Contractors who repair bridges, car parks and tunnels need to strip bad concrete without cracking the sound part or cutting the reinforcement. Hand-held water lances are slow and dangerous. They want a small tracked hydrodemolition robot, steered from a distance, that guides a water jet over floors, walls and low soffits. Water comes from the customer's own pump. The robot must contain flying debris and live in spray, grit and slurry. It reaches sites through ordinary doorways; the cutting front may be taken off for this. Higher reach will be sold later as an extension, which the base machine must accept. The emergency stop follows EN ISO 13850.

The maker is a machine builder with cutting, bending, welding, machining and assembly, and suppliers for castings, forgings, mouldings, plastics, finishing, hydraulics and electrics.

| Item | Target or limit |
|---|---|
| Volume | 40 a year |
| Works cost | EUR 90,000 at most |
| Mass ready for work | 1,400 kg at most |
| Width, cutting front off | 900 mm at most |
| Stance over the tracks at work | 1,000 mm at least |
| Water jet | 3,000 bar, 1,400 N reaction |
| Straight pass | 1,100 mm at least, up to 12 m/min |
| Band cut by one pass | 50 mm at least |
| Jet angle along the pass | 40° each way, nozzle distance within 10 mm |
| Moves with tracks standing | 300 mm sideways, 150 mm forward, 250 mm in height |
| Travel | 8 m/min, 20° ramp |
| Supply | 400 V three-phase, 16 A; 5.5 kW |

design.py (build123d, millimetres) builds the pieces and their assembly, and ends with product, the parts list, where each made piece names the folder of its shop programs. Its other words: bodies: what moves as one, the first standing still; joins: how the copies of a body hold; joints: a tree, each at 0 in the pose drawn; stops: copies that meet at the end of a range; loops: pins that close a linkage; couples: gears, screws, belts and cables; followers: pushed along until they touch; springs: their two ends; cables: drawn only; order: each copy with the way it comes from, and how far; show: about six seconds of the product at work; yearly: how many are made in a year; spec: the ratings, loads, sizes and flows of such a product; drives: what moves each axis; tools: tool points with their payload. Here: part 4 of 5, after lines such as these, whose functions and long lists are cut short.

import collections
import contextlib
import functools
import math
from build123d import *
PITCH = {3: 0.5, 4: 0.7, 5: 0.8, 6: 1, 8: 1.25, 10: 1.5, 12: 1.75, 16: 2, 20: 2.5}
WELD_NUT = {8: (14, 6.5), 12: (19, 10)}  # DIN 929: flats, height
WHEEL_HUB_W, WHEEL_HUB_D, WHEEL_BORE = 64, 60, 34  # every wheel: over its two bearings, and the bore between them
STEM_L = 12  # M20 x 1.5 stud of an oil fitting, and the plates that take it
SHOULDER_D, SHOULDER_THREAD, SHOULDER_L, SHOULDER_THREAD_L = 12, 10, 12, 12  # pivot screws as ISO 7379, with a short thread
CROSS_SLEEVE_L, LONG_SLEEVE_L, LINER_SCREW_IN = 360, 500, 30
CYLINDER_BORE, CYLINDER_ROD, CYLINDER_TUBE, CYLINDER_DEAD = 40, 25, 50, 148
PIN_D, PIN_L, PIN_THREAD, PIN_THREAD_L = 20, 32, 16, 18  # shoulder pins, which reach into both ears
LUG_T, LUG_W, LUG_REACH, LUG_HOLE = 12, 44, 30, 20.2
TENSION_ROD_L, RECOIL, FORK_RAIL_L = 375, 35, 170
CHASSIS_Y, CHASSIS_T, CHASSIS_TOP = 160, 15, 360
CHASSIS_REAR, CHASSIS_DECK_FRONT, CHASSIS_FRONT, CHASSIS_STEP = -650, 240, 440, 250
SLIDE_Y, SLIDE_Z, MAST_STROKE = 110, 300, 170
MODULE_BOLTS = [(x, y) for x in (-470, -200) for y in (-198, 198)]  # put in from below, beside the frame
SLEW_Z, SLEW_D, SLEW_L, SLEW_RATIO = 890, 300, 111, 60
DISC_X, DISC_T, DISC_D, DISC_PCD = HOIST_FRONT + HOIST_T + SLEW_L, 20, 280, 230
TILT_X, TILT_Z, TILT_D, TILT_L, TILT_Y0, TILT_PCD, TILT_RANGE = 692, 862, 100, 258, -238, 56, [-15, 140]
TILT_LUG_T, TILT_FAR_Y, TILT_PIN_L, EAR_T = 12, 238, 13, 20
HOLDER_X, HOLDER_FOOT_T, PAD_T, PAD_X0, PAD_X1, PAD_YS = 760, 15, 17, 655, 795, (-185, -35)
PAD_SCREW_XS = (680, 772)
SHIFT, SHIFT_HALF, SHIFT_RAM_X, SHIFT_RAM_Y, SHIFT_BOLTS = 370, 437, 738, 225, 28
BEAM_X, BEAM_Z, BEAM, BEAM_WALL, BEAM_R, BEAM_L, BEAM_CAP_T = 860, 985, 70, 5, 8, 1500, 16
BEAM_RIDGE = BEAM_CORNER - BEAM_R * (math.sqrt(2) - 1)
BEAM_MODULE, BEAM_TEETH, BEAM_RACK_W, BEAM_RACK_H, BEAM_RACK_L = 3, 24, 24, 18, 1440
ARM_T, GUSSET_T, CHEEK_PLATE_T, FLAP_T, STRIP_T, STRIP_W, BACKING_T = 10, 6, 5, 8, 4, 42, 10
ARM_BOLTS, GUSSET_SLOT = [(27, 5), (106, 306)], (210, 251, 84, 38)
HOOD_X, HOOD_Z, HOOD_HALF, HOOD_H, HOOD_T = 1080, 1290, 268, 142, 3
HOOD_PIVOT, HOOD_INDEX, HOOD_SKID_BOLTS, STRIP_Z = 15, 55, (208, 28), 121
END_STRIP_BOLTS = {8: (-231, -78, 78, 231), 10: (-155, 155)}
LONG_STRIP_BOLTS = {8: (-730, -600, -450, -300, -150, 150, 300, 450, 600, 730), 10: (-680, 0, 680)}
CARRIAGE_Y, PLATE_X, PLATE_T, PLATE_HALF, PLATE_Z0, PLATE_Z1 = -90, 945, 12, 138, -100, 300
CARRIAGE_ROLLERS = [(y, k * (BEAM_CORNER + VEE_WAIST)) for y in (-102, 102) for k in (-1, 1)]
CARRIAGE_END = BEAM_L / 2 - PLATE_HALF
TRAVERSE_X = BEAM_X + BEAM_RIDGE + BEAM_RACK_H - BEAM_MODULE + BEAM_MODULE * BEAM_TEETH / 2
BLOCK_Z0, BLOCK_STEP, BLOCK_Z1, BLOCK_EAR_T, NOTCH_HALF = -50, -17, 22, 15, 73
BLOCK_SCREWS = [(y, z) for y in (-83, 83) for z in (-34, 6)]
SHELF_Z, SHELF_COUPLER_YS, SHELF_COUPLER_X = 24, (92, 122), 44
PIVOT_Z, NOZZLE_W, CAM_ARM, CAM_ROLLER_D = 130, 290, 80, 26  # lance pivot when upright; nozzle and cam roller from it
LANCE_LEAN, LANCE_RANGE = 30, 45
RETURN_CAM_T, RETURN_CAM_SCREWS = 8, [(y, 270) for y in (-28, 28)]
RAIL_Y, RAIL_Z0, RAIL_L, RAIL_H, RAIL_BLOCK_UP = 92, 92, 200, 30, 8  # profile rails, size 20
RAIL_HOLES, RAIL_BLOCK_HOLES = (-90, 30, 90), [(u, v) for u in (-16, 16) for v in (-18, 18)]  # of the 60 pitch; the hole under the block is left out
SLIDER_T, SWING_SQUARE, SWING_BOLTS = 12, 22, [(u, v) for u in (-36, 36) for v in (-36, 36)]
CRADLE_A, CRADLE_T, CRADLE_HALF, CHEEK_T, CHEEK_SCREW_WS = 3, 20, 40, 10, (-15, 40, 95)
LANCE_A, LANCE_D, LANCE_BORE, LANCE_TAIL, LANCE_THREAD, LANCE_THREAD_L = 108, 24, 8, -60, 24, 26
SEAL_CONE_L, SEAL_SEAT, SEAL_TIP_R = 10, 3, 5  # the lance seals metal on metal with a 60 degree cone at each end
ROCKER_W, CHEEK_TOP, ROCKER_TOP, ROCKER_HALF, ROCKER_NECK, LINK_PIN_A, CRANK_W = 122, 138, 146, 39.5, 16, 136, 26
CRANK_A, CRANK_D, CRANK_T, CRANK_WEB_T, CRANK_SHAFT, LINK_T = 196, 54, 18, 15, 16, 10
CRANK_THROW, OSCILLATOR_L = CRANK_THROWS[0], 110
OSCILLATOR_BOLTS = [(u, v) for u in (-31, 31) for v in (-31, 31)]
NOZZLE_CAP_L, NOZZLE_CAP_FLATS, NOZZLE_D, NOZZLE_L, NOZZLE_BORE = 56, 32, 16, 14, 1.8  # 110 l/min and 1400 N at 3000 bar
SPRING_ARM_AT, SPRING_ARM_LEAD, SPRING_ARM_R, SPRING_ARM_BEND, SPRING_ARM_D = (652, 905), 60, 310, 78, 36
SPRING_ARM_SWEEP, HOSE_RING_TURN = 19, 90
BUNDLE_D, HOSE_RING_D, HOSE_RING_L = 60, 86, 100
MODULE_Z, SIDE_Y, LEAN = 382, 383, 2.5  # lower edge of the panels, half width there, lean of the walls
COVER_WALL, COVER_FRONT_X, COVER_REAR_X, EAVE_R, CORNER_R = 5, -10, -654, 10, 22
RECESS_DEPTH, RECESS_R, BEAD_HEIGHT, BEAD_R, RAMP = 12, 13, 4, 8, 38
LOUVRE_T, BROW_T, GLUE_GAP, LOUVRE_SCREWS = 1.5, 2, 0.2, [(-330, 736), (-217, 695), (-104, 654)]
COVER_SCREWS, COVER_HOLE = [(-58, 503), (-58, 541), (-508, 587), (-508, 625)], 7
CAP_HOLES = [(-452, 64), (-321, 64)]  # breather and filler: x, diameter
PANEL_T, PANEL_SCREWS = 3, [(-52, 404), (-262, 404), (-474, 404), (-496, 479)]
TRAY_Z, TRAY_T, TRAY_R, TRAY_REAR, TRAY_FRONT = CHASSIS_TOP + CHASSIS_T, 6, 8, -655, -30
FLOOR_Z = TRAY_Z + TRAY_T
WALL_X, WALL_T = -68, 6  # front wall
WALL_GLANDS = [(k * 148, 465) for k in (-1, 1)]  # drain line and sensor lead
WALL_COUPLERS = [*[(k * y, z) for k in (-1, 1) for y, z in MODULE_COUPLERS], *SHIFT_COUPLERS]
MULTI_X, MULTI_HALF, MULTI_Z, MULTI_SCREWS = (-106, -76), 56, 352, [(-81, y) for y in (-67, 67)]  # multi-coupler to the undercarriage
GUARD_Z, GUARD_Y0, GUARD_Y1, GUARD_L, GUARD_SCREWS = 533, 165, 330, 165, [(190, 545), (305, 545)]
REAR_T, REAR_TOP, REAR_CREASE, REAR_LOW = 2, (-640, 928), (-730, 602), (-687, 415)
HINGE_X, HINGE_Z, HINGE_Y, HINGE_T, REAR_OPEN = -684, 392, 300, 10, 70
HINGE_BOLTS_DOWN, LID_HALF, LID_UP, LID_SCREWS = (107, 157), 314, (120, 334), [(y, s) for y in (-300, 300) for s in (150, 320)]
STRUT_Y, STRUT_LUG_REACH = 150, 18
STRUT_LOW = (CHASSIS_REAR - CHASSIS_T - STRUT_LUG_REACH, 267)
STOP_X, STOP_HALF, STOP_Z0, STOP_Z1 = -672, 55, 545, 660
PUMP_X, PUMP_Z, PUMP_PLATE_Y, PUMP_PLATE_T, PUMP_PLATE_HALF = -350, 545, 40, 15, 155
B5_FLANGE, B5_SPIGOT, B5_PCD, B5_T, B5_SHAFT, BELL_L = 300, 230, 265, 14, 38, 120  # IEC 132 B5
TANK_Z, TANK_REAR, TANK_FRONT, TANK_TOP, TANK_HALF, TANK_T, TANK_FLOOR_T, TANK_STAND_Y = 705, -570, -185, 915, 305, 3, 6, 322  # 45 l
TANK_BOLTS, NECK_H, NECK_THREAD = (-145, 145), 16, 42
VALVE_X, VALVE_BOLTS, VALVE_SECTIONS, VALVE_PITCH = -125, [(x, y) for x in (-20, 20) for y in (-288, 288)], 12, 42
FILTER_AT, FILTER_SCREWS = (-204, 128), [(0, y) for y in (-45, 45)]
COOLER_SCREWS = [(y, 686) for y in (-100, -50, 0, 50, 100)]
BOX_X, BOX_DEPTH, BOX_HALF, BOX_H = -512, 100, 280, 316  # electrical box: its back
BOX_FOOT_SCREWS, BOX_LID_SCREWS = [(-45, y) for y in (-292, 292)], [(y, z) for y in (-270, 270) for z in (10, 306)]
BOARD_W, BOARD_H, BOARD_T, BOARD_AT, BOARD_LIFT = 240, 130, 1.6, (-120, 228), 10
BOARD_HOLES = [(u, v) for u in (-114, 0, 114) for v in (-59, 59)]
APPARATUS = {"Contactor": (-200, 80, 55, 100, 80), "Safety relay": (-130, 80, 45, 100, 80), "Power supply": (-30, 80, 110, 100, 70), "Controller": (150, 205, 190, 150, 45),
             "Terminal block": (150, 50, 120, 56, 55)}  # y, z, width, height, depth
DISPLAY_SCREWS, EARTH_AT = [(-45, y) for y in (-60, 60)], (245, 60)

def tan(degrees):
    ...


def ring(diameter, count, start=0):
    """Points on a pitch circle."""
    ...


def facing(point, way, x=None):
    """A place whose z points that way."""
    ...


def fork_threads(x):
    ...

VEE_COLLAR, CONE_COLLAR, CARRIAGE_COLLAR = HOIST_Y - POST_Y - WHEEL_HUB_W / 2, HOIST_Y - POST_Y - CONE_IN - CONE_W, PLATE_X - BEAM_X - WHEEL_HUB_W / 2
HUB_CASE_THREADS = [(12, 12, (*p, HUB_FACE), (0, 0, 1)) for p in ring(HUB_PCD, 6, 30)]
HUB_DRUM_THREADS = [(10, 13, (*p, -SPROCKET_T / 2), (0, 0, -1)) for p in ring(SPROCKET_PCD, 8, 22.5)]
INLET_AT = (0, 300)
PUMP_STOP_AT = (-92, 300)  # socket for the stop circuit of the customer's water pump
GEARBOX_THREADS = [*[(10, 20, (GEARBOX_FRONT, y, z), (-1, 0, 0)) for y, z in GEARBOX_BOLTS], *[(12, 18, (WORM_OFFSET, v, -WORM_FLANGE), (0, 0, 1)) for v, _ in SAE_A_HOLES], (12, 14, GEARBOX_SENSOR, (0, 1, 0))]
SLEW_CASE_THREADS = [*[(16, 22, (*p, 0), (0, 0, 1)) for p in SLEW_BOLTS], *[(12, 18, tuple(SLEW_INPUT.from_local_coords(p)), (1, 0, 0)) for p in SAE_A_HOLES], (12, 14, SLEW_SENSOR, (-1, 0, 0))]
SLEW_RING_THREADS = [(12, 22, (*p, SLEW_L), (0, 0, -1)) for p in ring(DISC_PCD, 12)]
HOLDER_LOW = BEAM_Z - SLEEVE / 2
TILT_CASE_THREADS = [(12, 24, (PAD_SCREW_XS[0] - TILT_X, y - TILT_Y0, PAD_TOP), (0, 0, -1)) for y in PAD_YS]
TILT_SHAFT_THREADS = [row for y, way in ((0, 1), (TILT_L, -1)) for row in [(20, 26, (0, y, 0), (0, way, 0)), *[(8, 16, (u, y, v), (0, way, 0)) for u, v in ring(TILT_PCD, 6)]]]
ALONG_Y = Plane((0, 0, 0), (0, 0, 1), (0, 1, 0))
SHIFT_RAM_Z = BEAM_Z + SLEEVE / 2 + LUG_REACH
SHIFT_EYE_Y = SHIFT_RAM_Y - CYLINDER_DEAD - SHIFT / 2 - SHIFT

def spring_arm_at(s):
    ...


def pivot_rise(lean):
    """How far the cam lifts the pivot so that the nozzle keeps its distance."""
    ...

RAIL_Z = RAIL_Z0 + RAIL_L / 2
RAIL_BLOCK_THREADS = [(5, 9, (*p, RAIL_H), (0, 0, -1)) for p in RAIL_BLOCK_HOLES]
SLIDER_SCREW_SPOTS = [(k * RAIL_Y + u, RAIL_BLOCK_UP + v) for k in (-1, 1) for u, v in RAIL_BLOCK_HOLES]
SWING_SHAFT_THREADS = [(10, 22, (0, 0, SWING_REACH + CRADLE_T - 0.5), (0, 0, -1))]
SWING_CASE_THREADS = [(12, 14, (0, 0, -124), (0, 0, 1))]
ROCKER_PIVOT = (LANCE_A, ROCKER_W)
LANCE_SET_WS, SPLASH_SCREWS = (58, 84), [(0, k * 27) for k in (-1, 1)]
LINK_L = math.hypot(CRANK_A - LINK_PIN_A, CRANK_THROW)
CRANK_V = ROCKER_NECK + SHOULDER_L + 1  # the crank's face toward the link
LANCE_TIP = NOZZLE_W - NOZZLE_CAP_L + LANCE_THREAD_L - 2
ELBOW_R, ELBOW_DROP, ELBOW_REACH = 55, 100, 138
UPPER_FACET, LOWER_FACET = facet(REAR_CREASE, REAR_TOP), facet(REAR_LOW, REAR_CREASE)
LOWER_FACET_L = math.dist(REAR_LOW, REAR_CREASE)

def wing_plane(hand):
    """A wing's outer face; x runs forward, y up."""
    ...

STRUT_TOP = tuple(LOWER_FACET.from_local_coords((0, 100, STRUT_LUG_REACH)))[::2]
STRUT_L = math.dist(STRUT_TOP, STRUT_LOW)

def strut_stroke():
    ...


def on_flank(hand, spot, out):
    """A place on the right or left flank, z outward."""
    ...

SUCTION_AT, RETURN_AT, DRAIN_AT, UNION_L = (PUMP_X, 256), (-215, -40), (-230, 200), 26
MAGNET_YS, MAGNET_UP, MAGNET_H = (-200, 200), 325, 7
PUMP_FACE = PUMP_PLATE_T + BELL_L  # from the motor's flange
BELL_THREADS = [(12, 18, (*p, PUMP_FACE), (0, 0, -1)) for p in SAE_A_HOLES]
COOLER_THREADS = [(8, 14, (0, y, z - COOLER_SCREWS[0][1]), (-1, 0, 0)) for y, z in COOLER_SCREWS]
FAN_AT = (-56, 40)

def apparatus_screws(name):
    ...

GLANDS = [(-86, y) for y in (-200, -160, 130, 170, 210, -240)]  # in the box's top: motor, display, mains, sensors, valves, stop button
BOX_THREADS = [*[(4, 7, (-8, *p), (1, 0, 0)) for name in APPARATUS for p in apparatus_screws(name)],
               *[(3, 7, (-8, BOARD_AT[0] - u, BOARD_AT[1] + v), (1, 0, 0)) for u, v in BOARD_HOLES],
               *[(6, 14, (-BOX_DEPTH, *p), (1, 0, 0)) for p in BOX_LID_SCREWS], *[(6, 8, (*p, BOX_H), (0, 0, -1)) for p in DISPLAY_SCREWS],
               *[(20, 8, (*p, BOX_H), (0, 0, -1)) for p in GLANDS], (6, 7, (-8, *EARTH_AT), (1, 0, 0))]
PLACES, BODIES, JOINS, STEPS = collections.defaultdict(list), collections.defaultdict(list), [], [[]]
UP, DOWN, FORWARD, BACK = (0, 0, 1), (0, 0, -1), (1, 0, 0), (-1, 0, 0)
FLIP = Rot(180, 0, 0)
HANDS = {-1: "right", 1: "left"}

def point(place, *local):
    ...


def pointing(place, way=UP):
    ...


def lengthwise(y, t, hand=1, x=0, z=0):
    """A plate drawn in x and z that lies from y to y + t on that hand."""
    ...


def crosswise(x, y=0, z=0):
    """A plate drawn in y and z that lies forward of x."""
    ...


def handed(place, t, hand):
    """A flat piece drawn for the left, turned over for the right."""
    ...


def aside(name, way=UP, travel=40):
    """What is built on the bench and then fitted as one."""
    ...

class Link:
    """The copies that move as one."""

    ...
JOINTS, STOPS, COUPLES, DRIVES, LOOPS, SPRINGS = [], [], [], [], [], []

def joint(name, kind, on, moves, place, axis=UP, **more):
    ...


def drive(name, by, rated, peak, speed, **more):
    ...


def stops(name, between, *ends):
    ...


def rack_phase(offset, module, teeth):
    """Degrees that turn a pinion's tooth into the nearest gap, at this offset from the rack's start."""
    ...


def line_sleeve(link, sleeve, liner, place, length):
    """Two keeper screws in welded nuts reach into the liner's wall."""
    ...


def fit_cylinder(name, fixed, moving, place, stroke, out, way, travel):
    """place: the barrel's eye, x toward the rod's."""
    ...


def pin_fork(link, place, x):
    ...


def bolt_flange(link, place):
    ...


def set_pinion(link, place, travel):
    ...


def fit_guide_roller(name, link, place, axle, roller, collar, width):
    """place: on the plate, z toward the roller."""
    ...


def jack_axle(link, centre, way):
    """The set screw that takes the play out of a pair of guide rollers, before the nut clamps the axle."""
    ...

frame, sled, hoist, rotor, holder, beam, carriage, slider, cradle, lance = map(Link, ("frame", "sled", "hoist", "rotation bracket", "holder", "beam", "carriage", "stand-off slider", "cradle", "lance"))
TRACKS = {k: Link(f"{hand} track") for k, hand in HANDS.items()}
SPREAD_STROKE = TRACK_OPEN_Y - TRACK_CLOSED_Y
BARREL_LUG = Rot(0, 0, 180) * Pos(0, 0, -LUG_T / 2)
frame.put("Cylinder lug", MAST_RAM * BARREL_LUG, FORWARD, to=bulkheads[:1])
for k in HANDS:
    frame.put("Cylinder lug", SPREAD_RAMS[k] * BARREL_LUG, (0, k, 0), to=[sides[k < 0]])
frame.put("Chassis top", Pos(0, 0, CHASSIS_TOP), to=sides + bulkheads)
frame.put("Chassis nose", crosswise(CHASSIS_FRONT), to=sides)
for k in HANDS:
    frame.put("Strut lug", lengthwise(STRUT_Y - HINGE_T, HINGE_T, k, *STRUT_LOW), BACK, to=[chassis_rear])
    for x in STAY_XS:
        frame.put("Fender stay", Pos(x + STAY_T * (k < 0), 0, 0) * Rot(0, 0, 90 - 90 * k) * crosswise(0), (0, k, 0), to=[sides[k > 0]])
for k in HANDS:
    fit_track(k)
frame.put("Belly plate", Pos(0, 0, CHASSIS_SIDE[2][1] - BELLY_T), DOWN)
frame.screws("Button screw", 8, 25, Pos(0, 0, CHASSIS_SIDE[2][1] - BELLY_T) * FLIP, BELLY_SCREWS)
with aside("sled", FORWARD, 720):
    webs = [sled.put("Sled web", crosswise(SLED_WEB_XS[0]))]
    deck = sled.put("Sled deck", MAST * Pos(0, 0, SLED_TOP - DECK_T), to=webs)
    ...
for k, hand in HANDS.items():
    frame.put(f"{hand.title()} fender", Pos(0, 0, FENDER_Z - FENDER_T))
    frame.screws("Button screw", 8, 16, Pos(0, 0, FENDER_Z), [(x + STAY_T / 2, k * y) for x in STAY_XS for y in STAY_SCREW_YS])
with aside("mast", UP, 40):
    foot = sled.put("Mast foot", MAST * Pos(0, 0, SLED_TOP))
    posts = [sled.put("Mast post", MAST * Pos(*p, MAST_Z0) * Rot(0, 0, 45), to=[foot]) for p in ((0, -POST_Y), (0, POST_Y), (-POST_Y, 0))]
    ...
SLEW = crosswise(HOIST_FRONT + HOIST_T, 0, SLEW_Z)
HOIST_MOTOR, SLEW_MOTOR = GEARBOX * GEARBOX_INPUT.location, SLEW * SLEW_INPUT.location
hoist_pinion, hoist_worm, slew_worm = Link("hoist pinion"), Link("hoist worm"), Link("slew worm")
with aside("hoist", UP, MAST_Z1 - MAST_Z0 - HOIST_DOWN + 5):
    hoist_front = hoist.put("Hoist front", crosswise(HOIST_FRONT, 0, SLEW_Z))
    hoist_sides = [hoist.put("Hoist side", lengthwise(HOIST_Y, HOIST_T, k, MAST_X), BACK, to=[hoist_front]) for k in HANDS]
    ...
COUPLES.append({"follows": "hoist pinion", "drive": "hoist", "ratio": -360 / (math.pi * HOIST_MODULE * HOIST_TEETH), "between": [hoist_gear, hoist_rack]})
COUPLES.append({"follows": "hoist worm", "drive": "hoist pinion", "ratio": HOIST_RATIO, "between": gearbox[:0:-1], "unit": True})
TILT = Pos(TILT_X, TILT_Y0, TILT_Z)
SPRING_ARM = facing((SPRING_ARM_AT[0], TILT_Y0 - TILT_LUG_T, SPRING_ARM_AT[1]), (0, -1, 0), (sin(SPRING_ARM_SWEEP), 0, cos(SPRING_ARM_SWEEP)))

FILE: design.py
SPRING_ARM_END = SPRING_ARM * spring_arm_at(SPRING_ARM_LEAD + math.radians(SPRING_ARM_BEND) * SPRING_ARM_R)
HOSE_RING = SPRING_ARM_END * Pos(0, 0, HOSE_RING_D / 2) * Rot(0, 0, HOSE_RING_TURN) * Rot(0, -90, 0)
with aside("rotation bracket", FORWARD, 40):
    disc = rotor.put("Rotation disc", crosswise(DISC_X, 0, SLEW_Z))
    for piece, y in (("Outer drive lug", TILT_Y0 - TILT_LUG_T), ("Inner drive lug", TILT_Y0 + TILT_L), ("Pin lug", TILT_FAR_Y)):
        rotor.put(piece, lengthwise(y, TILT_LUG_T, 1, TILT_X, TILT_Z), FORWARD, to=[disc])
rotor.screws("Bolt", 12, 35, crosswise(DISC_X + DISC_T, 0, SLEW_Z), ring(DISC_PCD, 12))
tilt_motor = holder.unit("Tilt actuator case", TILT, rotor, "Tilt actuator shaft", way=FORWARD, travel=120)
for y, k in ((-TILT_LUG_T, -1), (TILT_L + TILT_LUG_T, 1)):
    rotor.screws("Bolt", 20, 35, TILT * facing((0, y, 0), (0, k, 0)))
    rotor.row("Cap screw M8x25", TILT * facing((0, y, 0), (0, k, 0)), ring(TILT_PCD, 6), 60)
rotor.put("Spring arm", SPRING_ARM, travel=14)
rotor.put("Hose ring", HOSE_RING, pointing(SPRING_ARM_END), 14)
rotor.put("Eye bolt", SPRING_ARM_END * Pos(0, 0, HOSE_RING_D), travel=14)
joint("rotation", "hinge", hoist, rotor, SLEW, range=[-185, 185])  # near the fenders the controller allows less, which is not listed
joint("slew worm", "hinge", hoist, slew_worm, SLEW_MOTOR)
COUPLES.append({"follows": "slew worm", "drive": "rotation", "ratio": SLEW_RATIO, "between": slew[:0:-1], "unit": True})
drive("rotation", slew_motor, 2800, 4000, 7, brake=True)
joint("tilt", "hinge", rotor, holder, TILT, (0, 1, 0), range=TILT_RANGE, after={"mast slide": MAST_STROKE, "carriage": 400})  # past 100 only with the mast out and the head aside
drive("tilt", tilt_motor, 1850, 2700, 10, brake=True)  # 0.6 l for 155 degrees at 110 and 160 bar, three quarters of it useful

# ---- holder and beam
HOLDER = facing((HOLDER_X, -LONG_SLEEVE_L / 2, BEAM_Z), (0, 1, 0), UP)
SHIFT_RAM = facing((SHIFT_RAM_X, SHIFT_RAM_Y, SHIFT_RAM_Z), BACK, (0, -1, 0))
BEAM_AT = Pos(BEAM_X, 0, BEAM_Z)
with aside("holder", UP, 130):
    sleeve = holder.put("Holder sleeve", HOLDER)
    holder.put("Holder foot", Pos(HOLDER_X, 0, HOLDER_LOW - HOLDER_FOOT_T), DOWN, to=[sleeve])
    holder.put("Holder ear", lengthwise(TILT_FAR_Y - EAR_T - 0.5, EAR_T, 1, TILT_X, TILT_Z), DOWN, to=[sleeve])
    holder.put("Plated cylinder lug", SHIFT_RAM * Rot(0, 0, 90) * BARREL_LUG, UP, to=[sleeve])
    line_sleeve(holder, sleeve, "Long liner", HOLDER, LONG_SLEEVE_L)
holder.screws("Bolt", 12, 35, Pos(PAD_SCREW_XS[0], 0, HOLDER_LOW), [(0, y) for y in PAD_YS])
holder.screws("Bolt", 12, 30, Pos(PAD_SCREW_XS[1], 0, HOLDER_LOW - HOLDER_FOOT_T - PAD_T) * FLIP, [(0, -y) for y in PAD_YS])
holder.put("Tilt pin", facing((TILT_X, TILT_FAR_Y + TILT_PIN_L - 0.5, TILT_Z), (0, 1, 0)), travel=36)
with aside("shift bar", (0, -1, 0), 700):
    bar = beam.put("Shift bar", facing((HOLDER_X, BEAM_CAP_T - SHIFT_HALF, BEAM_Z), (0, 1, 0)))
    for k in HANDS:
        beam.put("Shift bar cap", lengthwise(SHIFT_HALF - BEAM_CAP_T, BEAM_CAP_T, k, HOLDER_X, BEAM_Z), (0, k, 0), to=[bar])
with aside("beam", FORWARD, 160):
    tube = beam.put("Beam", BEAM_AT * facing((0, BEAM_CAP_T - BEAM_L / 2, 0), (0, 1, 0)) * Rot(0, 0, 45))
    beam_rack = beam.put("Beam rack", BEAM_AT * facing((BEAM_RIDGE, -BEAM_RACK_L / 2, 0), (0, 1, 0), FORWARD), FORWARD, to=[tube])
    for k in HANDS:
        beam.put("Beam cap", BEAM_AT * lengthwise(BEAM_L / 2 - BEAM_CAP_T, BEAM_CAP_T, k), (0, k, 0), to=[tube])
    brackets = [beam.put("Beam bracket", BEAM_AT * lengthwise(SHIFT_HALF, BEAM_CAP_T, k), BACK, to=[tube]) for k in HANDS]
    beam.put("Shift lug", crosswise(SHIFT_RAM_X - LUG_T / 2, SHIFT_EYE_Y, SHIFT_RAM_Z), (0, -1, 0), to=brackets[:1])
for k in HANDS:
    beam.screws("Bolt", 12, 30, facing((HOLDER_X, k * (SHIFT_HALF + BEAM_CAP_T), BEAM_Z), (0, k, 0)), [(0, i * SHIFT_BOLTS / 2) for i in (-1, 1)])
shift_ram = fit_cylinder("Shift", holder, beam, SHIFT_RAM, SHIFT, SHIFT / 2, UP, 60)
pin_fork(beam, SHIFT_RAM, SHIFT_RAM_Y - SHIFT_EYE_Y)
joint("side shift", "slide", holder, beam, Pos(HOLDER_X, 0, BEAM_Z), (0, 1, 0), range=[-SHIFT / 2, SHIFT / 2])
stops("side shift", shift_ram, -SHIFT / 2, SHIFT / 2)
drive("side shift", shift_ram, 8400, 12200, 40, brake=True)

# ---- carriage and lance head
PIVOT = PIVOT_Z + pivot_rise(LANCE_LEAN)
CARRIAGE = crosswise(PLATE_X, CARRIAGE_Y, BEAM_Z)
BEHIND = facing((PLATE_X, CARRIAGE_Y, BEAM_Z), BACK, (0, -1, 0))
BLOCK = Pos(TRAVERSE_X, CARRIAGE_Y, BEAM_Z)
TRAVERSE_MOTOR = BLOCK * Pos(0, 0, BLOCK_Z0) * Rot(0, 0, -90)
SWING = CARRIAGE * Pos(0, PIVOT, -RAIL_H - SLIDER_T)
CRADLE = CARRIAGE * Pos(0, PIVOT, PLATE_T) * Rot(0, 0, -LANCE_LEAN)
LANCE = CRADLE * facing((0, 0, LANCE_A), (0, 1, 0), UP)
OSCILLATOR = CRADLE * facing((CRADLE_HALF + CHEEK_T + CRANK_WEB_T, CRANK_W, CRANK_A), BACK, DOWN)
CRANK = CRADLE * facing((CRANK_V, CRANK_W, CRANK_A), FORWARD, DOWN)
traverse, crank, link = Link("traverse pinion"), Link("crank"), Link("oscillator link")
TRAVERSE_TURN = Rot(0, 0, 90 - rack_phase(CARRIAGE_Y + BEAM_RACK_L / 2, BEAM_MODULE, BEAM_TEETH))
TRAVERSE_PINION = TRAVERSE_MOTOR * TRAVERSE_TURN * Pos(0, 0, -BLOCK_Z0)
UNION_X, UNIONS = PLATE_X + PLATE_T + SHELF_COUPLER_X, [CARRIAGE_Y + k * y for k in HANDS for y in SHELF_COUPLER_YS]


def across_cradle(v):
    """A plate drawn in a and w that lies from v toward -v."""
    return CRADLE * facing((v, 0, 0), BACK, UP)


def bushed(part, piece, place, spots, way):
    eye = part.put(piece, place, way)
    for p in spots:
        part.put("Bush", place * Pos(*p), travel=12, to=[eye], by="press")


LINK = across_cradle(ROCKER_NECK + 1.5 + LINK_T) * Pos(LINK_PIN_A, CRANK_W, 0) * Rot(0, 0, math.degrees(math.atan2(CRANK_THROW, CRANK_A - LINK_PIN_A)))
with aside("lance head", (0, -1, 0), BEAM_L / 2 + CARRIAGE_Y + 220):
    plate = carriage.put("Carriage plate", CARRIAGE)
    for k in HANDS:
        carriage.put("Carriage guard", Pos(PLATE_X, CARRIAGE_Y, BEAM_Z) * lengthwise(PLATE_HALF - 6, 6, k), BACK, to=[plate])
        carriage.put("Union shelf", handed(Pos(PLATE_X + PLATE_T, CARRIAGE_Y + k * SHELF_COUPLER_YS[0], BEAM_Z + SHELF_Z), STEM_L, k), FORWARD, to=[plate])
    carriage.put("Return cam", BEHIND)
    carriage.screws("Button screw", 8, 20, BEHIND * Pos(0, 0, RETURN_CAM_T), RETURN_CAM_SCREWS)
    for k in HANDS:
        carriage.unit("Profile rail", BEHIND * Pos(k * RAIL_Y, RAIL_Z), slider, "Rail block", Pos(0, PIVOT + RAIL_BLOCK_UP - RAIL_Z), travel=40)
        carriage.screws("Cap screw", 5, 16, BEHIND * Pos(k * RAIL_Y, RAIL_Z, 9), [(0, v) for v in RAIL_HOLES])
    for n, p in enumerate(CARRIAGE_ROLLERS, 1):
        fit_guide_roller(f"carriage roller {n}", carriage, BEHIND * Pos(*p), "Carriage axle", "Vee roller", CARRIAGE_COLLAR, WHEEL_HUB_W)
        if p[1] < 0:
            jack_axle(carriage, point(CARRIAGE, *p, PLATE_T / 2), DOWN)
    slider.put("Standoff slider", BEHIND * Pos(0, PIVOT, RAIL_H))
    slider.screws("Cap screw", 5, 20, BEHIND * Pos(0, PIVOT, RAIL_H + SLIDER_T), SLIDER_SCREW_SPOTS)
    swing = slider.unit("Swing actuator case", SWING, cradle, "Swing actuator shaft", Rot(0, 0, -LANCE_LEAN), BACK, 85)
    slider.screws("Cap screw", 8, 20, SWING * Pos(0, 0, -12) * FLIP, SWING_BOLTS)
    slider.put("Sensor", SWING * facing(SWING_CASE_THREADS[0][2], DOWN), travel=14)
    with aside("cradle back", FORWARD, 40):
        cradle.put("Cradle back", CRADLE * Pos(0, 0, CRADLE_A))
        cam_roller = cradle.put("Cam follower", CRADLE * Pos(0, -CAM_ARM, CRADLE_A), BACK, 20)
    cradle.put("Large washer M10", CRADLE * Pos(0, 0, CRADLE_A + CRADLE_T))
    cradle.screws("Bolt", 10, 20, CRADLE * Pos(0, 0, CRADLE_A + CRADLE_T + 2.5))
    for k, piece in ((1, "Motor cheek"), (-1, "Plain cheek")):
        with aside(piece.lower(), pointing(CRADLE, (k, 0, 0)), 40):
            bushed(cradle, piece, across_cradle(max(k * CRADLE_HALF, k * (CRADLE_HALF + CHEEK_T))), [ROCKER_PIVOT], None)
        cradle.screws("Cap screw", 8, 25, CRADLE * facing((k * (CRADLE_HALF + CHEEK_T), 0, CRADLE_A + CRADLE_T / 2), (k, 0, 0)), [(w, 0) for w in CHEEK_SCREW_WS])
    with aside("oscillator motor", pointing(CRANK), 40):
        oscillator = cradle.unit("Oscillator motor case", OSCILLATOR, crank, "Oscillator motor shaft")
        with aside("crank", pointing(OSCILLATOR), 22):
            crank_web = crank.put("Crank web", CRANK)
            crank.put("Crank hub", CRANK * Pos(0, 0, CRANK_WEB_T), to=[crank_web])
        crank.screws("Set screw", 6, 16, CRANK * facing((0.01 - CRANK_SHAFT / 2 - 16, 0, CRANK_WEB_T + CRANK_T / 2), BACK))
        cradle.put("Motor spacer", OSCILLATOR, travel=40)
    cradle.screws("Cap screw", 8, 35, OSCILLATOR * Pos(0, 0, -10) * FLIP, OSCILLATOR_BOLTS)
    cradle.put("Motor shroud", OSCILLATOR * Pos(0, 0, 4 - OSCILLATOR_L), pointing(CRANK), 66)
    cradle.screws("Set screw", 6, 8, OSCILLATOR * facing((44, 0, 34 - OSCILLATOR_L), FORWARD))
    with aside("lance holder", pointing(LANCE), 180):
        with aside("oscillator link"):
            bushed(link, "Oscillator link", LINK, [(0, 0), (LINK_L, 0)], None)
        lance.put("Lance holder", LANCE, pointing(CRADLE, BACK))
        lance.row("Shoulder screw", LANCE * facing((LINK_PIN_A - LANCE_A, ROCKER_NECK + SHOULDER_L, CRANK_W), (0, 1, 0)), travel=26)
    for k in HANDS:
        lance.row("Shoulder screw", LANCE * facing((0, k * (ROCKER_HALF + SHOULDER_L), ROCKER_PIVOT[1]), (0, k, 0)), travel=26)
    crank.row("Shoulder screw", CRANK * Pos(0, CRANK_THROW, -SHOULDER_L) * FLIP, travel=26)
    lance.put("Splash disc", LANCE * Pos(0, 0, ROCKER_TOP))
    lance.screws("Button screw", 6, 16, LANCE * Pos(0, 0, ROCKER_TOP + FLAP_T), SPLASH_SCREWS)
    lance.put("Lance", LANCE, travel=230)
    lance.screws("Set screw", 10, 25, LANCE * facing((LANCE_D / 2 + 25, 0, 0), FORWARD, UP), [(w, 0) for w in LANCE_SET_WS])
    with aside("nozzle cap", pointing(LANCE), 38):
        nozzle_cap = lance.put("Nozzle cap", LANCE * Pos(0, 0, NOZZLE_W - NOZZLE_CAP_L))
        lance.put("Nozzle", LANCE * Pos(0, 0, LANCE_TIP + SEAL_CONE_L - SEAL_SEAT), pointing(LANCE, DOWN), 48)
with aside("traverse drive", FORWARD, 100):
    carriage.put("Drive block", BLOCK)  # shims under its ears set the backlash; they are left out
    with aside("traverse motor", DOWN, 70):
        traverse_motor = carriage.unit("Carriage motor case", TRAVERSE_MOTOR, traverse, "Carriage motor shaft", TRAVERSE_TURN)
        traverse_gear = traverse.put("Traverse pinion", TRAVERSE_PINION, travel=50)
        set_pinion(traverse, TRAVERSE_PINION, 14)
    bolt_flange(carriage, TRAVERSE_MOTOR)
carriage.screws("Cap screw", 8, 25, CARRIAGE * Pos(0, 0, PLATE_T + BLOCK_EAR_T), BLOCK_SCREWS)
for y in UNIONS:
    carriage.put("Hose union", Pos(UNION_X, y, BEAM_Z + SHELF_Z + STEM_L), travel=60)
elbow = lance.put("Water elbow", LANCE * Pos(0, 0, LANCE_TAIL), pointing(LANCE, DOWN), 38)
lance.put("Dust cap", LANCE * facing((ELBOW_REACH, 0, LANCE_TAIL - ELBOW_DROP), FORWARD), travel=18, to=[elbow], by="press")

# ---- hood
HOOD = Pos(HOOD_X, 0, HOOD_Z)
ARM_Y = BEAM_L / 2 + ARM_T


def end_face(k, y, x, z):
    """On the hood's end, z outward and y up."""
    return facing((x, k * y, z), (0, k, 0), (-k, 0, 0))


arms = []
for k in HANDS:
    arms.append(beam.put("Hood arm", BEAM_AT * lengthwise(BEAM_L / 2, ARM_T, k), (0, k, 0)))
    beam.screws("Bolt", 16, 30, end_face(k, ARM_Y, BEAM_X, BEAM_Z))
    beam.put("Hood gusset", BEAM_AT * lengthwise(ARM_Y, GUSSET_T, k), (0, k, 0))
    for (x, z), length in zip(ARM_BOLTS, (30, 16)):
        beam.screws("Bolt", 10, length, end_face(k, ARM_Y + GUSSET_T, BEAM_X + x, BEAM_Z + z))
with aside("hood", UP, 200):
    shells = [beam.put("Hood shell", HOOD)]
    ends = [beam.put("Hood end", HOOD * lengthwise(ARM_Y, GUSSET_T, k), (0, k, 0), to=shells) for k in HANDS]
    beam.put("Hood shell", HOOD * Rot(0, 0, 180), BACK, to=ends)
    for k in HANDS:
        y = ARM_Y + GUSSET_T
        beam.screws("Bolt", 10, 20, end_face(k, y, HOOD_X, HOOD_Z + HOOD_SKID_BOLTS[1]), [(i * HOOD_SKID_BOLTS[0], 0) for i in (-1, 1)])
        beam.row("Lock nut M10", end_face(k, ARM_Y, HOOD_X, HOOD_Z + HOOD_SKID_BOLTS[1]) * FLIP, [(i * HOOD_SKID_BOLTS[0], 0) for i in (-1, 1)], 22)
        beam.put("Hood hanger", end_face(k, y, HOOD_X, HOOD_Z))
        beam.put("End flap", end_face(k, y + CHEEK_PLATE_T, HOOD_X, HOOD_Z))
        beam.put("End strip", end_face(k, y + CHEEK_PLATE_T + FLAP_T, HOOD_X, HOOD_Z + STRIP_Z))
        for d, xs in END_STRIP_BOLTS.items():
            beam.screws("Bolt", d, 35, end_face(k, y + CHEEK_PLATE_T + FLAP_T + STRIP_T, HOOD_X, HOOD_Z + STRIP_Z), [(x, 0) for x in xs])
            beam.row(f"Lock nut M{d}", end_face(k, ARM_Y, HOOD_X, HOOD_Z + STRIP_Z) * FLIP, [(x, 0) for x in xs], 22)
    for turn, flap in ((0, "Front flap"), (180, "Rear flap")):
        wall = HOOD * Rot(0, 0, turn) * crosswise(HOOD_HALF, 0, STRIP_Z)
        beam.put("Backing strip", wall * Pos(0, 0, -HOOD_T - BACKING_T), UP)
        beam.put(flap, wall)
        beam.put("Long strip", wall * Pos(0, 0, FLAP_T))
        for d, ys in LONG_STRIP_BOLTS.items():
            beam.screws("Bolt", d, 25, wall * Pos(0, 0, FLAP_T + STRIP_T), [(y, 0) for y in ys])
for k in HANDS:
    for d, length, z in ((16, 35, HOOD_PIVOT), (10, 25, HOOD_INDEX)):
        beam.screws("Bolt", d, length, end_face(k, ARM_Y + GUSSET_T + CHEEK_PLATE_T, HOOD_X, HOOD_Z + z))
        beam.row(f"Lock nut M{d}", end_face(k, ARM_Y, HOOD_X, HOOD_Z + z) * FLIP, travel=26)

CARRIAGE_RANGE = [-CARRIAGE_END - CARRIAGE_Y, CARRIAGE_END - CARRIAGE_Y]
joint("carriage", "slide", beam, carriage, BLOCK, (0, 1, 0), range=CARRIAGE_RANGE, after={"lance angle": LANCE_LEAN})
for arm, end in zip(arms, CARRIAGE_RANGE):
    stops("carriage", [plate, arm], end)
joint("traverse pinion", "hinge", carriage, traverse, BLOCK)
COUPLES.append({"follows": "traverse pinion", "drive": "carriage", "ratio": 360 / (math.pi * BEAM_MODULE * BEAM_TEETH), "between": [traverse_gear, beam_rack]})
drive("carriage", traverse_motor, 3200, 4600, 250, brake=True)
joint("stand-off", "slide", carriage, slider, SWING, (0, 1, 0), range=[-pivot_rise(LANCE_LEAN), pivot_rise(LANCE_RANGE) - pivot_rise(LANCE_LEAN)])
joint("lance angle", "hinge", slider, cradle, CRADLE, range=[LANCE_LEAN - LANCE_RANGE, LANCE_LEAN + LANCE_RANGE])
drive("lance angle", swing, 450, 650, 90, brake=True)
joint("oscillator", "hinge", cradle, crank, CRANK)
joint("lance rocker", "hinge", cradle, lance, LANCE * Pos(0, 0, ROCKER_PIVOT[1]), (0, 1, 0))
joint("oscillator link", "hinge", crank, link, LINK * Pos(LINK_L, 0, LINK_T / 2))
LOOPS.append({"between": [link.name, lance.name], "at": point(LINK, 0, 0, LINK_T / 2), "axis": pointing(LINK)})
drive("oscillator", oscillator, 47, 68, 2160)

# ---- power module
PUMP_MOTOR = facing((PUMP_X, PUMP_PLATE_Y, PUMP_Z), (0, 1, 0), FORWARD)
PUMP = PUMP_MOTOR * Pos(0, 0, PUMP_FACE) * FLIP
COOLER = Pos(WALL_X, 0, COOLER_SCREWS[0][1])
FAN = COOLER * ALONG_Y.location * Pos(*FAN_AT[::-1])
BOX = Pos(BOX_X, 0, FLOOR_Z)
BOX_BACK = BOX * facing((-8, 0, 0), BACK, (0, -1, 0))
BOARD = BOX_BACK * Pos(-BOARD_AT[0], BOARD_AT[1], BOARD_LIFT)
FLANKS = {k: Plane((0, k * SIDE_Y, MODULE_Z), FORWARD, (0, -1, -k * tan(LEAN))).location for k in HANDS}
pump_shaft, fan, rear, button = Link("pump shaft"), Link("fan"), Link("rear cover"), Link("stop button")
with aside("module frame", UP, 60):
    tray = [frame.put("Tray", Pos(0, 0, TRAY_Z))]
    for p in MODULE_BOLTS:
        frame.put("Weld nut M12", Pos(*p, FLOOR_Z), to=tray)
    frame.put("Front wall", crosswise(WALL_X), UP, to=tray)
    frame.put("Pump plate", lengthwise(PUMP_PLATE_Y, PUMP_PLATE_T, 1, PUMP_X, PUMP_Z), UP, to=tray)
    for k in HANDS:
        frame.put("Tank stand", lengthwise(TANK_STAND_Y, 15, k, PUMP_X, PUMP_Z), UP, to=tray)
        frame.put("Tray hinge", lengthwise(HINGE_Y, HINGE_T, k, HINGE_X, HINGE_Z), UP, to=tray)
frame.screws("Bolt", 12, 35, Pos(0, 0, CHASSIS_TOP) * FLIP, MODULE_BOLTS)
frame.row("Short coupler", crosswise(WALL_X + WALL_T), WALL_COUPLERS, 18)
frame.row("Thin nut", crosswise(WALL_X) * FLIP, [(y, -z) for y, z in WALL_COUPLERS], 12)
frame.put("Multi-coupler", Pos(0, 0, FLOOR_Z), travel=35)
frame.screws("Cap screw", 5, 12, Pos(0, 0, FLOOR_Z + 7), MULTI_SCREWS)
pump_motor = frame.unit("Pump motor case", PUMP_MOTOR, pump_shaft, "Pump motor rotor", path=[(0, -5, 0), (0, 0, 340)])
pump_shaft.put("Coupling", PUMP_MOTOR, travel=55)
frame.put("Bell housing", PUMP_MOTOR, travel=110)
frame.screws("Bolt", 12, 60, PUMP_MOTOR * Pos(0, 0, PUMP_PLATE_T + B5_T), ring(B5_PCD, 4, 45))
for p in ring(B5_PCD, 4, 45):
    frame.put("Lock nut M12", PUMP_MOTOR * Pos(*p, -B5_T) * FLIP, path=[(0, -19, 0), (math.copysign(66, p[0]), 0, 0), (0, 0, 300)])
frame.unit("Pump case", PUMP, pump_shaft, "Pump rotor", way=(0, 1, 0), travel=50)
bolt_flange(frame, PUMP)
joint("pump", "hinge", frame, pump_shaft, PUMP_MOTOR)
drive("pump", pump_motor, 36, 90, 8700)
frame.put("Valve bank", Pos(VALVE_X, 0, FLOOR_Z), travel=340)
frame.screws("Cap screw", 6, 20, Pos(VALVE_X, 0, FLOOR_Z + 14), VALVE_BOLTS)
frame.put("Pressure filter", Pos(*FILTER_AT, FLOOR_Z), travel=340)
frame.screws("Cap screw", 5, 12, Pos(*FILTER_AT, FLOOR_Z + 7), FILTER_SCREWS)
cooler = frame.unit("Oil cooler", COOLER, fan, "Cooler fan", COOLER.inverse() * FAN, UP, 100)
frame.screws("Bolt", 8, 16, crosswise(WALL_X + WALL_T), COOLER_SCREWS)
joint("fan", "hinge", frame, fan, FAN * Pos(0, 0, 33))
drive("fan", cooler, 0.05, 0.1, 18000)
frame.put("Electrical box", BOX, travel=330)
frame.screws("Cap screw", 6, 12, BOX * Pos(0, 0, 6), BOX_FOOT_SCREWS)
for name, (y, z, *_) in APPARATUS.items():
    frame.put(name, BOX_BACK * Pos(-y, z), travel=100)
    frame.screws("Cap screw", 4, 10, BOX_BACK * Pos(0, 0, 4), [(-y, z) for y, z in apparatus_screws(name)])
frame.put("Earth stud", BOX_BACK * Pos(-EARTH_AT[0], EARTH_AT[1]), travel=100)
frame.row("Standoff", BOARD * Pos(0, 0, -BOARD_LIFT), BOARD_HOLES, 8)
frame.put("Valve driver board", BOARD, travel=100)
frame.screws("Cap screw", 3, 6, BOARD * Pos(0, 0, BOARD_T), BOARD_HOLES)
frame.row("Cable gland", BOX * Pos(0, 0, BOX_H), GLANDS, 10)
frame.put("Box lid", BOX_BACK * Pos(0, 0, BOX_DEPTH - 8))
frame.screws("Button screw", 6, 12, BOX_BACK * Pos(0, 0, BOX_DEPTH - 5), BOX_LID_SCREWS)
frame.put("Display", BOX * Pos(0, 0, BOX_H))
frame.screws("Button screw", 6, 10, BOX * Pos(0, 0, BOX_H + 4), DISPLAY_SCREWS)
with aside("oil tank", UP, 200):
    tank_floor = frame.put("Tank floor", Pos(0, 0, TANK_Z))
    tank = frame.put("Tank shell", Pos(), to=[tank_floor])
    for k in HANDS:
        frame.put("Tank end", lengthwise(TANK_HALF - TANK_T, TANK_T, k), (0, k, 0), to=[tank, tank_floor])
    for (x, _), cap in zip(CAP_HOLES, ("Breather", "Filler filter")):
        frame.put("Tank neck", Pos(x, 0, TANK_TOP), to=[tank])
    for y in MAGNET_YS:
        frame.put("Magnet bracket", lengthwise(y - 5, 10), BACK, to=[tank])
    for p, fitting in ((SUCTION_AT, "Suction union"), (RETURN_AT, "Return union"), (DRAIN_AT, "Drain plug")):
        frame.put("Tank neck", Pos(*p, TANK_Z) * FLIP, to=[tank_floor])
        frame.put(fitting, Pos(*p, TANK_Z - NECK_H) * FLIP, travel=16)
    frame.row("Pot magnet", UPPER_FACET.location * Pos(0, MAGNET_UP, -REAR_T - MAGNET_H), [(y, 0) for y in MAGNET_YS], 10)
frame.screws("Cap screw", 8, 20, Pos(PUMP_X, 0, TANK_Z + TANK_FLOOR_T), [(x, k * (TANK_STAND_Y + 7.5)) for x in TANK_BOLTS for k in HANDS])
frame.row("Cable gland", crosswise(WALL_X + WALL_T), WALL_GLANDS, 10)
frame.put("Mains inlet", facing((CHASSIS_REAR - CHASSIS_T, *INLET_AT), BACK))
frame.screws("Cap screw", 6, 16, facing((CHASSIS_REAR - CHASSIS_T - 6, *INLET_AT), BACK), [(-34, 0), (34, 0)])
frame.put("Pump stop socket", facing((CHASSIS_REAR - CHASSIS_T, *PUMP_STOP_AT), BACK))
for k, hand in HANDS.items():
    frame.put(f"{hand.title()} coupler guard", Pos(0, 0, GUARD_Z), FORWARD, 60)
    frame.screws("Button screw", 6, 8, crosswise(WALL_X + WALL_T + 2), [(k * y, z) for y, z in GUARD_SCREWS])
    with aside(f"{hand} side panel", (0, k, 0), 30):
        panel = frame.put("Side panel", FLANKS[k] * Pos(0, 0, -PANEL_T * (k < 0)))
        for p in COVER_SCREWS:
            frame.put("Clinch nut", on_flank(k, p, -PANEL_T) * FLIP, travel=10, to=[panel], by="press")
    for p in PANEL_SCREWS:
        frame.screws("Button screw", 6, 10, on_flank(k, p, 0))
with aside("red cover", UP, 560):
    cover = frame.put("Red cover", Pos())
    for k, hand in HANDS.items():
        frame.put(f"{hand.title()} louvre", FLANKS[k] * Pos(0, 0, k * (RECESS_DEPTH + LOUVRE_T)), (0, -k, 0))
        for p in LOUVRE_SCREWS:
            frame.screws("Button screw", 5, 16, on_flank(k, p, COVER_WALL - RECESS_DEPTH))
            frame.row("Lock nut M5", on_flank(k, p, -RECESS_DEPTH - LOUVRE_T) * FLIP, travel=10)
        frame.put("Louvre brow", FLANKS[k] * Pos(0, 0, k * (RECESS_DEPTH - COVER_WALL - GLUE_GAP) - BROW_T * (k > 0)), (0, k, 0), to=[cover], by="glue")
for k in HANDS:
    for p in COVER_SCREWS:
        frame.row("Washer M6", on_flank(k, p, COVER_WALL), travel=10)
        frame.screws("Button screw", 6, 16, on_flank(k, p, COVER_WALL + 1.6))
for (x, _), cap in zip(CAP_HOLES, ("Breather", "Filler filter")):
    frame.put(cap, Pos(x, 0, TANK_TOP + NECK_H), travel=220)

# ---- rear cover
STOP = facing((STOP_X + 1.5, 0, REAR_CREASE[1]), BACK, (0, -1, 0))
with aside("rear cover", BACK, 200):
    rear_panel = rear.put("Rear panel", Pos())
    for k in HANDS:
        rear.put("Rear wing", wing_plane(k).location * Pos(0, 0, -REAR_T * (k < 0)), FORWARD, to=[rear_panel])
        rear.put("Strut lug", lengthwise(STRUT_Y - HINGE_T, HINGE_T, k, *STRUT_TOP) * Rot(0, 0, -math.degrees(math.atan2(REAR_CREASE[0] - REAR_LOW[0], REAR_CREASE[1] - REAR_LOW[1]))), BACK, to=[rear_panel])
    rear.put("Stop pocket", STOP, FORWARD, 60, to=[rear_panel])
    stop_button = rear.unit("Stop button body", STOP * Pos(0, 0, 1.5), button, "Stop button head", travel=60)
    rear.put("Stop button contacts", STOP, FORWARD, 16)
    for p in LID_SCREWS:
        rear.put("Clinch nut", UPPER_FACET.location * Pos(*p, -REAR_T) * FLIP, travel=10, to=[rear_panel], by="press")
    rear.put("Display lid", UPPER_FACET.location)
    rear.screws("Button screw", 6, 10, UPPER_FACET.location * Pos(0, 0, REAR_T), LID_SCREWS)
    for k in HANDS:
        rear.put("Cover hinge", lengthwise(HINGE_Y + HINGE_T + 1, HINGE_T, k, HINGE_X, HINGE_Z), FORWARD)
        rear.screws("Button screw", 6, 12, LOWER_FACET.location, [(-k * (HINGE_Y + 1.5 * HINGE_T + 1), LOWER_FACET_L - s) for s in HINGE_BOLTS_DOWN])
for k, hand in HANDS.items():
    frame.row("Shoulder screw", facing((HINGE_X, k * (HINGE_Y + HINGE_T + SHOULDER_L), HINGE_Z), (0, k, 0)), travel=26)
    tube, rod = Link(f"{hand} strut tube"), Link(f"{hand} strut rod")
    at = facing((STRUT_LOW[0], k * (STRUT_Y + SHOULDER_L / 2), STRUT_LOW[1]), (0, k, 0), (STRUT_TOP[0] - STRUT_LOW[0], 0, STRUT_TOP[1] - STRUT_LOW[1]))
    strut = tube.unit("Gas strut tube", at, rod, "Gas strut rod", travel=20)
    frame.row("Shoulder screw", at * Pos(0, 0, SHOULDER_L / 2), travel=26)
    rear.row("Shoulder screw", at * Pos(STRUT_L, 0, SHOULDER_L / 2), travel=26)
    joint(f"{hand} strut eye", "hinge", frame, tube, at)
    joint(f"{hand} strut", "slide", tube, rod, at, FORWARD, range=[-strut_stroke(), 0])
    LOOPS.append({"between": [rod.name, rear.name], "at": point(at, STRUT_L, 0, 0), "axis": pointing(at)})
joint("rear cover", "hinge", frame, rear, Pos(HINGE_X, 0, HINGE_Z), (0, -1, 0), range=[0, REAR_OPEN], holds_by=strut)  # shut, the two magnets hold it with 64 N m; open, it rests on the struts
stops("rear cover", strut, 0, REAR_OPEN)
joint("stop button", "slide", rear, button, STOP, DOWN, range=[0, 9], holds_by=stop_button)

# ================================================================ product

S235, S355, C45, CRMO, WEAR = "mild steel S235", "structural steel S355", "steel C45", "alloy steel 42CrMo4", "wear steel 450 HB"
STAINLESS, ALUMINIUM, ACETAL, RUBBER = "stainless steel 304", "aluminium 6061-T6", "acetal (POM)", "rubber NR"
ZINC, BRIGHT, DARK, GREY, LIGHT, BLACK = "zinc steel", "stainless steel", "#3a3d42 paint", "#6f7378 paint", "#7d8187 paint", "#18181a paint"


def made(material, finish, names, **more):
    return {name: {"folder": name.lower().replace(" ", "_"), "material": material, "finish": finish, **more} for name in names.split(", ")}


def thread(male, d, length, at, way, pitch=None):
    return {"male": male, "d": d, "pitch": pitch or PITCH[d], "from": list(at), "to": [a + w * length for a, w in zip(at, way)]}


def female(rows):
    return [thread(False, *row, pitch=1 if row[:2] == (12, 14) else 1.5 if row[:2] == (20, 8) else None) for row in rows]


def stud(d, length, pitch=None, z=0):
    return [thread(True, d, length, (0, 0, z), DOWN, pitch)]


def bought(name, finish, parts):
    """parts: piece and grams, or piece, grams and threads."""
    return {piece: {"bought": name, "finish": finish, "grams": grams, **({"threads": more[0]} if more else {})} for piece, grams, *more in parts}


def cylinder(name, stroke):
    return bought(f"hydraulic cylinder 40/25 x {stroke}, 180 bar, built short, with fork ends and lock valve", BLACK,
                  [(f"{name} cylinder barrel", 1700 + round(5.5 * stroke, -1), female(fork_threads(0))), (f"{name} cylinder rod", 950 + round(3.9 * stroke, -1), female(fork_threads(CYLINDER_DEAD + stroke)))])


STANDARDS = {"Bolt": "ISO4017", "Cap screw": "ISO4762", "Button screw": "ISO7380", "Set screw": "ISO4026", "Lock nut": "ISO7040"}
PIECES = {
    **made(S355, DARK, "Right chassis side, Left chassis side, Rear bulkhead, Front bulkhead, Cross sleeve, Long sleeve, Chassis top, Chassis rear, Chassis nose, Belly plate, Fender stay, Cylinder lug, Strut lug"),
    **made(S235, GREY, "Left frame half, Right frame half, Track end plate, Hub plate, Spring seat, Fork rail, Slider tab, Cross bar, Hatch"),
    **made(S355, DARK, "Lashing eye, Fork leg, Hood gusset, Hood hanger, Hood end"),
    **made(S355, DARK, "Fork bridge", threads=[thread(False, 20, 20, (0, 0, 0), UP)]),
    **made(C45, BLACK, "Sprocket, Bottom roller"),
    **made(S355, BLACK, "Idler, Idler hub"),
    **made(C45, ZINC, "Roller axle, Idler axle, Hoist pinion, Traverse pinion"),
    **made(CRMO, ZINC, "Hoist axle, Cone axle, Carriage axle"),
    **made(S235, ZINC, "Mast cap, Roller spacer, Distance sleeve, Idler spacer, End strip, Long strip, Backing strip"),
    **made("spring steel", BLACK, "Recoil spring"),
    **made(ACETAL, "black plastic", "Cross liner, Long liner, Top slider"),
    **made(S355, ZINC, "Plated cylinder lug, Sled web, Sled deck, Sled bar, Mast foot, Mast post, Mast rung, Hoist rack, Mast ear, Hose hook"),
    **made(S355, ZINC, "Hoist front, Hoist side, Hoist roof, Hoist stop, Coupler bar, Hose guide bar, Rotation disc, Outer drive lug, Inner drive lug, Pin lug"),
    **made(S355, ZINC, "Holder sleeve, Holder foot, Holder ear, Shift bar, Shift bar cap, Beam, Beam rack, Beam cap, Beam bracket, Shift lug, Hood arm"),
    **made(STAINLESS, BRIGHT, "Vee roller, Cone roller, Return cam, Standoff slider, Oscillator link, Motor shroud"),
    **made(WEAR, ZINC, "Carriage plate"),
    **made(S355, ZINC, "Carriage guard, Union shelf, Crank hub, Crank web"),
    **made(STAINLESS, BRIGHT, "Left coupler guard, Right coupler guard"),
    # 585 MPa at the bore ask for cold-drawn, autofrettaged high-pressure tube; only its alloy is named
    **made("stainless steel 316", BRIGHT, "Lance", threads=[thread(True, LANCE_THREAD, LANCE_THREAD_L, (0, 0, z), way, 1.5) for z, way in ((LANCE_TAIL, UP), (LANCE_TIP, DOWN))]),
    **made("stainless steel 420", BRIGHT, "Nozzle cap", threads=[thread(False, LANCE_THREAD, LANCE_THREAD_L, (0, 0, 0), UP, 1.5)]),
    **made(ALUMINIUM, "aluminium", "Drive block, Lance holder, Hose ring, Motor spacer"),
    **made(ALUMINIUM, "#55565a aluminium", "Motor cheek, Plain cheek"),
    **made(C45, "#55565a paint", "Cradle back"),
    **made(RUBBER, "black rubber", "End flap, Front flap, Rear flap, Splash disc"),
    **made(S235, LIGHT, "Hood shell, Rear panel, Rear wing, Display lid, Stop pocket, Cover hinge"),
    **made(S235, DARK, "Right fender, Left fender, Side panel, Tray, Front wall, Pump plate, Tank stand, Tray hinge, Louvre brow"),
    **made(S235, BLACK, "Tank floor, Tank shell, Tank end, Tank neck, Magnet bracket, Right louvre, Left louvre"),
    **made("ABS", "#d8190f plastic", "Red cover"),
    **made("FR4", "green plastic", "Valve driver board"),
    **{name: {"bought": f"{STANDARDS[kind]} M{size}"} for name in PLACES for kind, _, size in [name.rpartition(" M")] if kind in STANDARDS},
    "Bearing inner ring": {"bought": "BEARING 6004"},
    "Bearing outer ring": {"bought": "BEARING 6004"},
    **bought("sealed double-row angular contact wheel bearing DAC 20 x 42 x 30", "steel", [("Wheel bearing inner ring", 70), ("Wheel bearing outer ring", 110)]),
    **{f"Weld nut M{d}": {"bought": f"weld nut DIN 929 M{d}", "material": "mild steel", "finish": DARK, "grams": round(0.0052 * flats ** 2 * high), "threads": [thread(False, d, high, (0, 0, 0), UP)]}
       for d, (flats, high) in WELD_NUT.items()},
    "Thin nut": {"bought": "ISO4035 M20x1.5"},
    "Clinch nut": {"bought": "CLINCH M6"},
    "Washer M6": {"bought": "ISO7089 M6", "finish": "blackened steel"},
    "Tension rod": {"bought": f"ROD M20x{TENSION_ROD_L}"},
    "Rubber track": {"bought": "rubber track 180 x 72 x 43", "material": "rubber", "finish": "black rubber", "grams": 42000},
    "Circlip": {"bought": "shaft circlip DIN 471 20 x 1.2", "material": "spring steel", "finish": "blackened steel", "grams": 1.3, "flexible": True},
    **bought("large washer ISO 7093 M16", ZINC, [("Large washer M16", 41)]),
    **bought("large washer ISO 7093 M10", BRIGHT, [("Large washer M10", 12)]),
    **bought("wrapped PTFE bush 12 x 14 x 10", "bronze", [("Bush", 3)]),
    **bought("shoulder screw 12 x 12, M10 x 12 with locking patch", BRIGHT, [("Shoulder screw", 33, stud(SHOULDER_THREAD, SHOULDER_THREAD_L, z=-SHOULDER_L))]),
    **bought("hardened shoulder screw 20 x 32, M16 x 18 with locking patch", ZINC, [("Cylinder pin", 185, stud(PIN_THREAD, PIN_THREAD_L, z=-PIN_L))]),
    **bought("hardened shoulder screw 25 x 13, M20 x 20 with locking patch", ZINC, [("Tilt pin", 250, stud(20, EAR_T, z=-TILT_PIN_L))]),
    **bought("sealed twin cam roller 26 x 20 with M12 stud", BRIGHT, [("Cam follower", 100, stud(12, 18, z=18))]),
    **bought("eye bolt M12 x 12", BRIGHT, [("Eye bolt", 170, stud(12, 12))]),
    **cylinder("Spread", SPREAD_STROKE), **cylinder("Mast", MAST_STROKE), **cylinder("Shift", SHIFT),
    **bought("hydraulic track drive 500 Nm: orbital motor, planetary gearbox, spring brake and pulse sensor", GREY, [("Hub drive case", 13000, female(HUB_CASE_THREADS)), ("Hub drive drum", 9000, female(HUB_DRUM_THREADS))]),
    **bought("orbital hydraulic motor 80 cm3 with speed sensor, SAE A flange, 25 shaft", "#55585c paint", [("Orbital motor case", 4900), ("Orbital motor shaft", 800)]),
    **bought("orbital hydraulic motor 80 cm3 with 100 Nm spring brake and speed sensor, SAE A flange, 25 shaft", "#55585c paint", [("Carriage motor case", 8900), ("Carriage motor shaft", 800)]),
    **bought("self-locking worm gearbox size 63, 40:1", GREY, [("Gearbox case", 6500, female(GEARBOX_THREADS)), ("Gearbox wheel", 2000), ("Gearbox worm", 1000)]),
    **bought("enclosed slew drive 9 inch, worm gearbox 60:1", ZINC, [("Slew drive case", 27000, female(SLEW_CASE_THREADS)), ("Slew drive ring", 14000, female(SLEW_RING_THREADS)), ("Slew drive worm", 2200)]),
    **bought("helical hydraulic rotary actuator 1850 Nm, 155 degrees, with load holding valve", ZINC, [("Tilt actuator case", 12000, female(TILT_CASE_THREADS)), ("Tilt actuator shaft", 7000, female(TILT_SHAFT_THREADS))]),
    **bought("helical hydraulic rotary actuator 450 Nm with load holding valve", DARK, [("Swing actuator case", 3600, female(SWING_CASE_THREADS)), ("Swing actuator shaft", 1500, female(SWING_SHAFT_THREADS))]),
    **bought("orbital hydraulic motor 32 cm3, 16 shaft", DARK, [("Oscillator motor case", 2100), ("Oscillator motor shaft", 250)]),
    **bought("stainless profile rail guide size 20 x 200", BRIGHT, [("Profile rail", 440), ("Rail block", 300, female(RAIL_BLOCK_THREADS))]),
    **bought("flat-face quick coupler 3/8 inch with bulkhead stem and two ferrules", ZINC, [("Coupler", 420, stud(20, STEM_L, 1.5))]),
    **bought("flat-face quick coupler 3/8 inch with bulkhead stem and ferrule", ZINC, [("Short coupler", 360, stud(20, 16, 1.5))]),
    **bought("bulkhead hose union 3/8 inch", BRIGHT, [("Hose union", 160, stud(20, STEM_L, 1.5))]),
    **bought("hose tail 32, M42 x 2 with bonded seal", ZINC, [("Suction union", 200, stud(NECK_THREAD, 14, 2))]),
    **bought("hose tail 19, M42 x 2 with bonded seal", ZINC, [("Return union", 270, stud(NECK_THREAD, 14, 2))]),
    **bought("drain plug M42 x 2 with bonded seal", ZINC, [("Drain plug", 290, stud(NECK_THREAD, 14, 2))]),
    **bought("pressure filter 10 micron, 40 l/min, 250 bar", BLACK, [("Pressure filter", 2900)]),
    **bought("multi-coupler for ten hoses, with a 24 V sensor distributor", ZINC, [("Multi-coupler", 750)]),
    **bought("pot magnet 20 with M5 stud, 60 N", "nickel", [("Pot magnet", 16, stud(5, 8))]),
    **bought("inductive sensor M12 24 V", "nickel", [("Sensor", 30, stud(12, 12, 1))]),
    **bought("spring hose arm 36 x 480 with M12 studs", BRIGHT, [("Spring arm", 2300, stud(12, 12) + [thread(True, 12, 12, point(SPRING_ARM.inverse() * SPRING_ARM_END, 0, 0, 0), pointing(SPRING_ARM.inverse() * SPRING_ARM_END))])]),
    **bought("ceramic water jet nozzle 1.8 mm in a steel holder, 3000 bar", BRIGHT, [("Nozzle", 16)]),
    **bought("high-pressure swivel elbow, 3000 bar, M24 x 1.5 cone fittings", BRIGHT,
             [("Water elbow", 800, [thread(False, LANCE_THREAD, LANCE_THREAD_L + 2, (0, 0, -4), UP, 1.5)])]),
    "Dust cap": {"bought": "push-on dust cap 24", "material": "LDPE", "finish": "#f0b400 plastic", "grams": 12},
    **bought("cast iron three-phase motor IEC 132S B5, 400 V 5.5 kW, 1450 rpm", "#4a6a8a paint", [("Pump motor case", 46000), ("Pump motor rotor", 19000)]),
    **bought("bell housing 300 for SAE A pump", "aluminium", [("Bell housing", 3300, female(BELL_THREADS))]),
    **bought("jaw coupling 38 / 25", "aluminium", [("Coupling", 1400)]),
    **bought("load-sensing piston pump 25 cm3 with power limiter, 160 bar", BLACK, [("Pump case", 10500), ("Pump rotor", 2500)]),
    **bought("proportional valve bank, 12 sections, 24 V 0.75 A coils, relief valve 180 bar", "blackened steel", [("Valve bank", 36000)]),
    **bought("oil cooler with fan motor 24 V 15 W", BLACK, [("Oil cooler", 3400, female(COOLER_THREADS)), ("Cooler fan", 90)]),
    **bought("tank breather M42 x 2", BRIGHT, [("Breather", 350, stud(NECK_THREAD, 14, 2))]),
    **bought("filler cap with strainer M42 x 2", "black plastic", [("Filler filter", 300, stud(NECK_THREAD, 14, 2))]),
    **bought("aluminium enclosure 560 x 316 x 103, IP66", "#c8cac8 paint", [("Electrical box", 7000, female(BOX_THREADS)), ("Box lid", 1400)]),
    **bought("motor starter: contactor with overload relay, 400 V 12 A, coil 24 V", "grey plastic", [("Contactor", 550)]),
    **bought("safety relay 24 V, two channels, 16 A contacts with a 12 A fuse, and two free contacts", "yellow plastic", [("Safety relay", 250)]),
    **bought("terminal block 400 V with three 16 A fuses, phase monitor and earth terminal", "grey plastic", [("Terminal block", 600)]),
    **bought("power supply 400 V to 24 V 20 A", "aluminium", [("Power supply", 1100)]),
    **bought("mobile machine controller 24 V with radio receiver", "black plastic", [("Controller", 1100)]),
    **bought("7 inch display with keys, 24 V, on its foot", "black plastic", [("Display", 1500)]),
    **bought("cable gland M20 x 1.5", "black plastic", [("Cable gland", 12, stud(20, 8, 1.5))]),
    **bought("earth stud M6 with ring lug, lock washer and nut", "brass", [("Earth stud", 14, stud(6, 6))]),
    **bought("hexagon standoff M3 x 10, male and female", "brass", [("Standoff", 2, stud(3, 6) + female([(3, 6, (0, 0, BOARD_LIFT), DOWN)]))]),
    **bought("CEE wall inlet 400 V 16 A, five poles", "red plastic", [("Mains inlet", 220)]),
    **bought("panel socket 24 V, four poles, M20 x 1.5, IP67", "black plastic", [("Pump stop socket", 45, stud(20, STEM_L, 1.5))]),
    **bought("emergency stop button 22 mm, latching", "yellow plastic", [("Stop button body", 15, stud(22, 13, 1.5))]),
    **bought("collar nut M22 with two break contacts 24 V 6 A", "black plastic", [("Stop button contacts", 40, [thread(False, 22, 12, (0, 0, 0), DOWN, 1.5)])]),
    **bought("emergency stop button 22 mm, latching", "red plastic", [("Stop button head", 20)]),
    **bought("gas strut 8/20 with eyes, 80 N", BLACK, [("Gas strut tube", 170), ("Gas strut rod", 70)]),
}
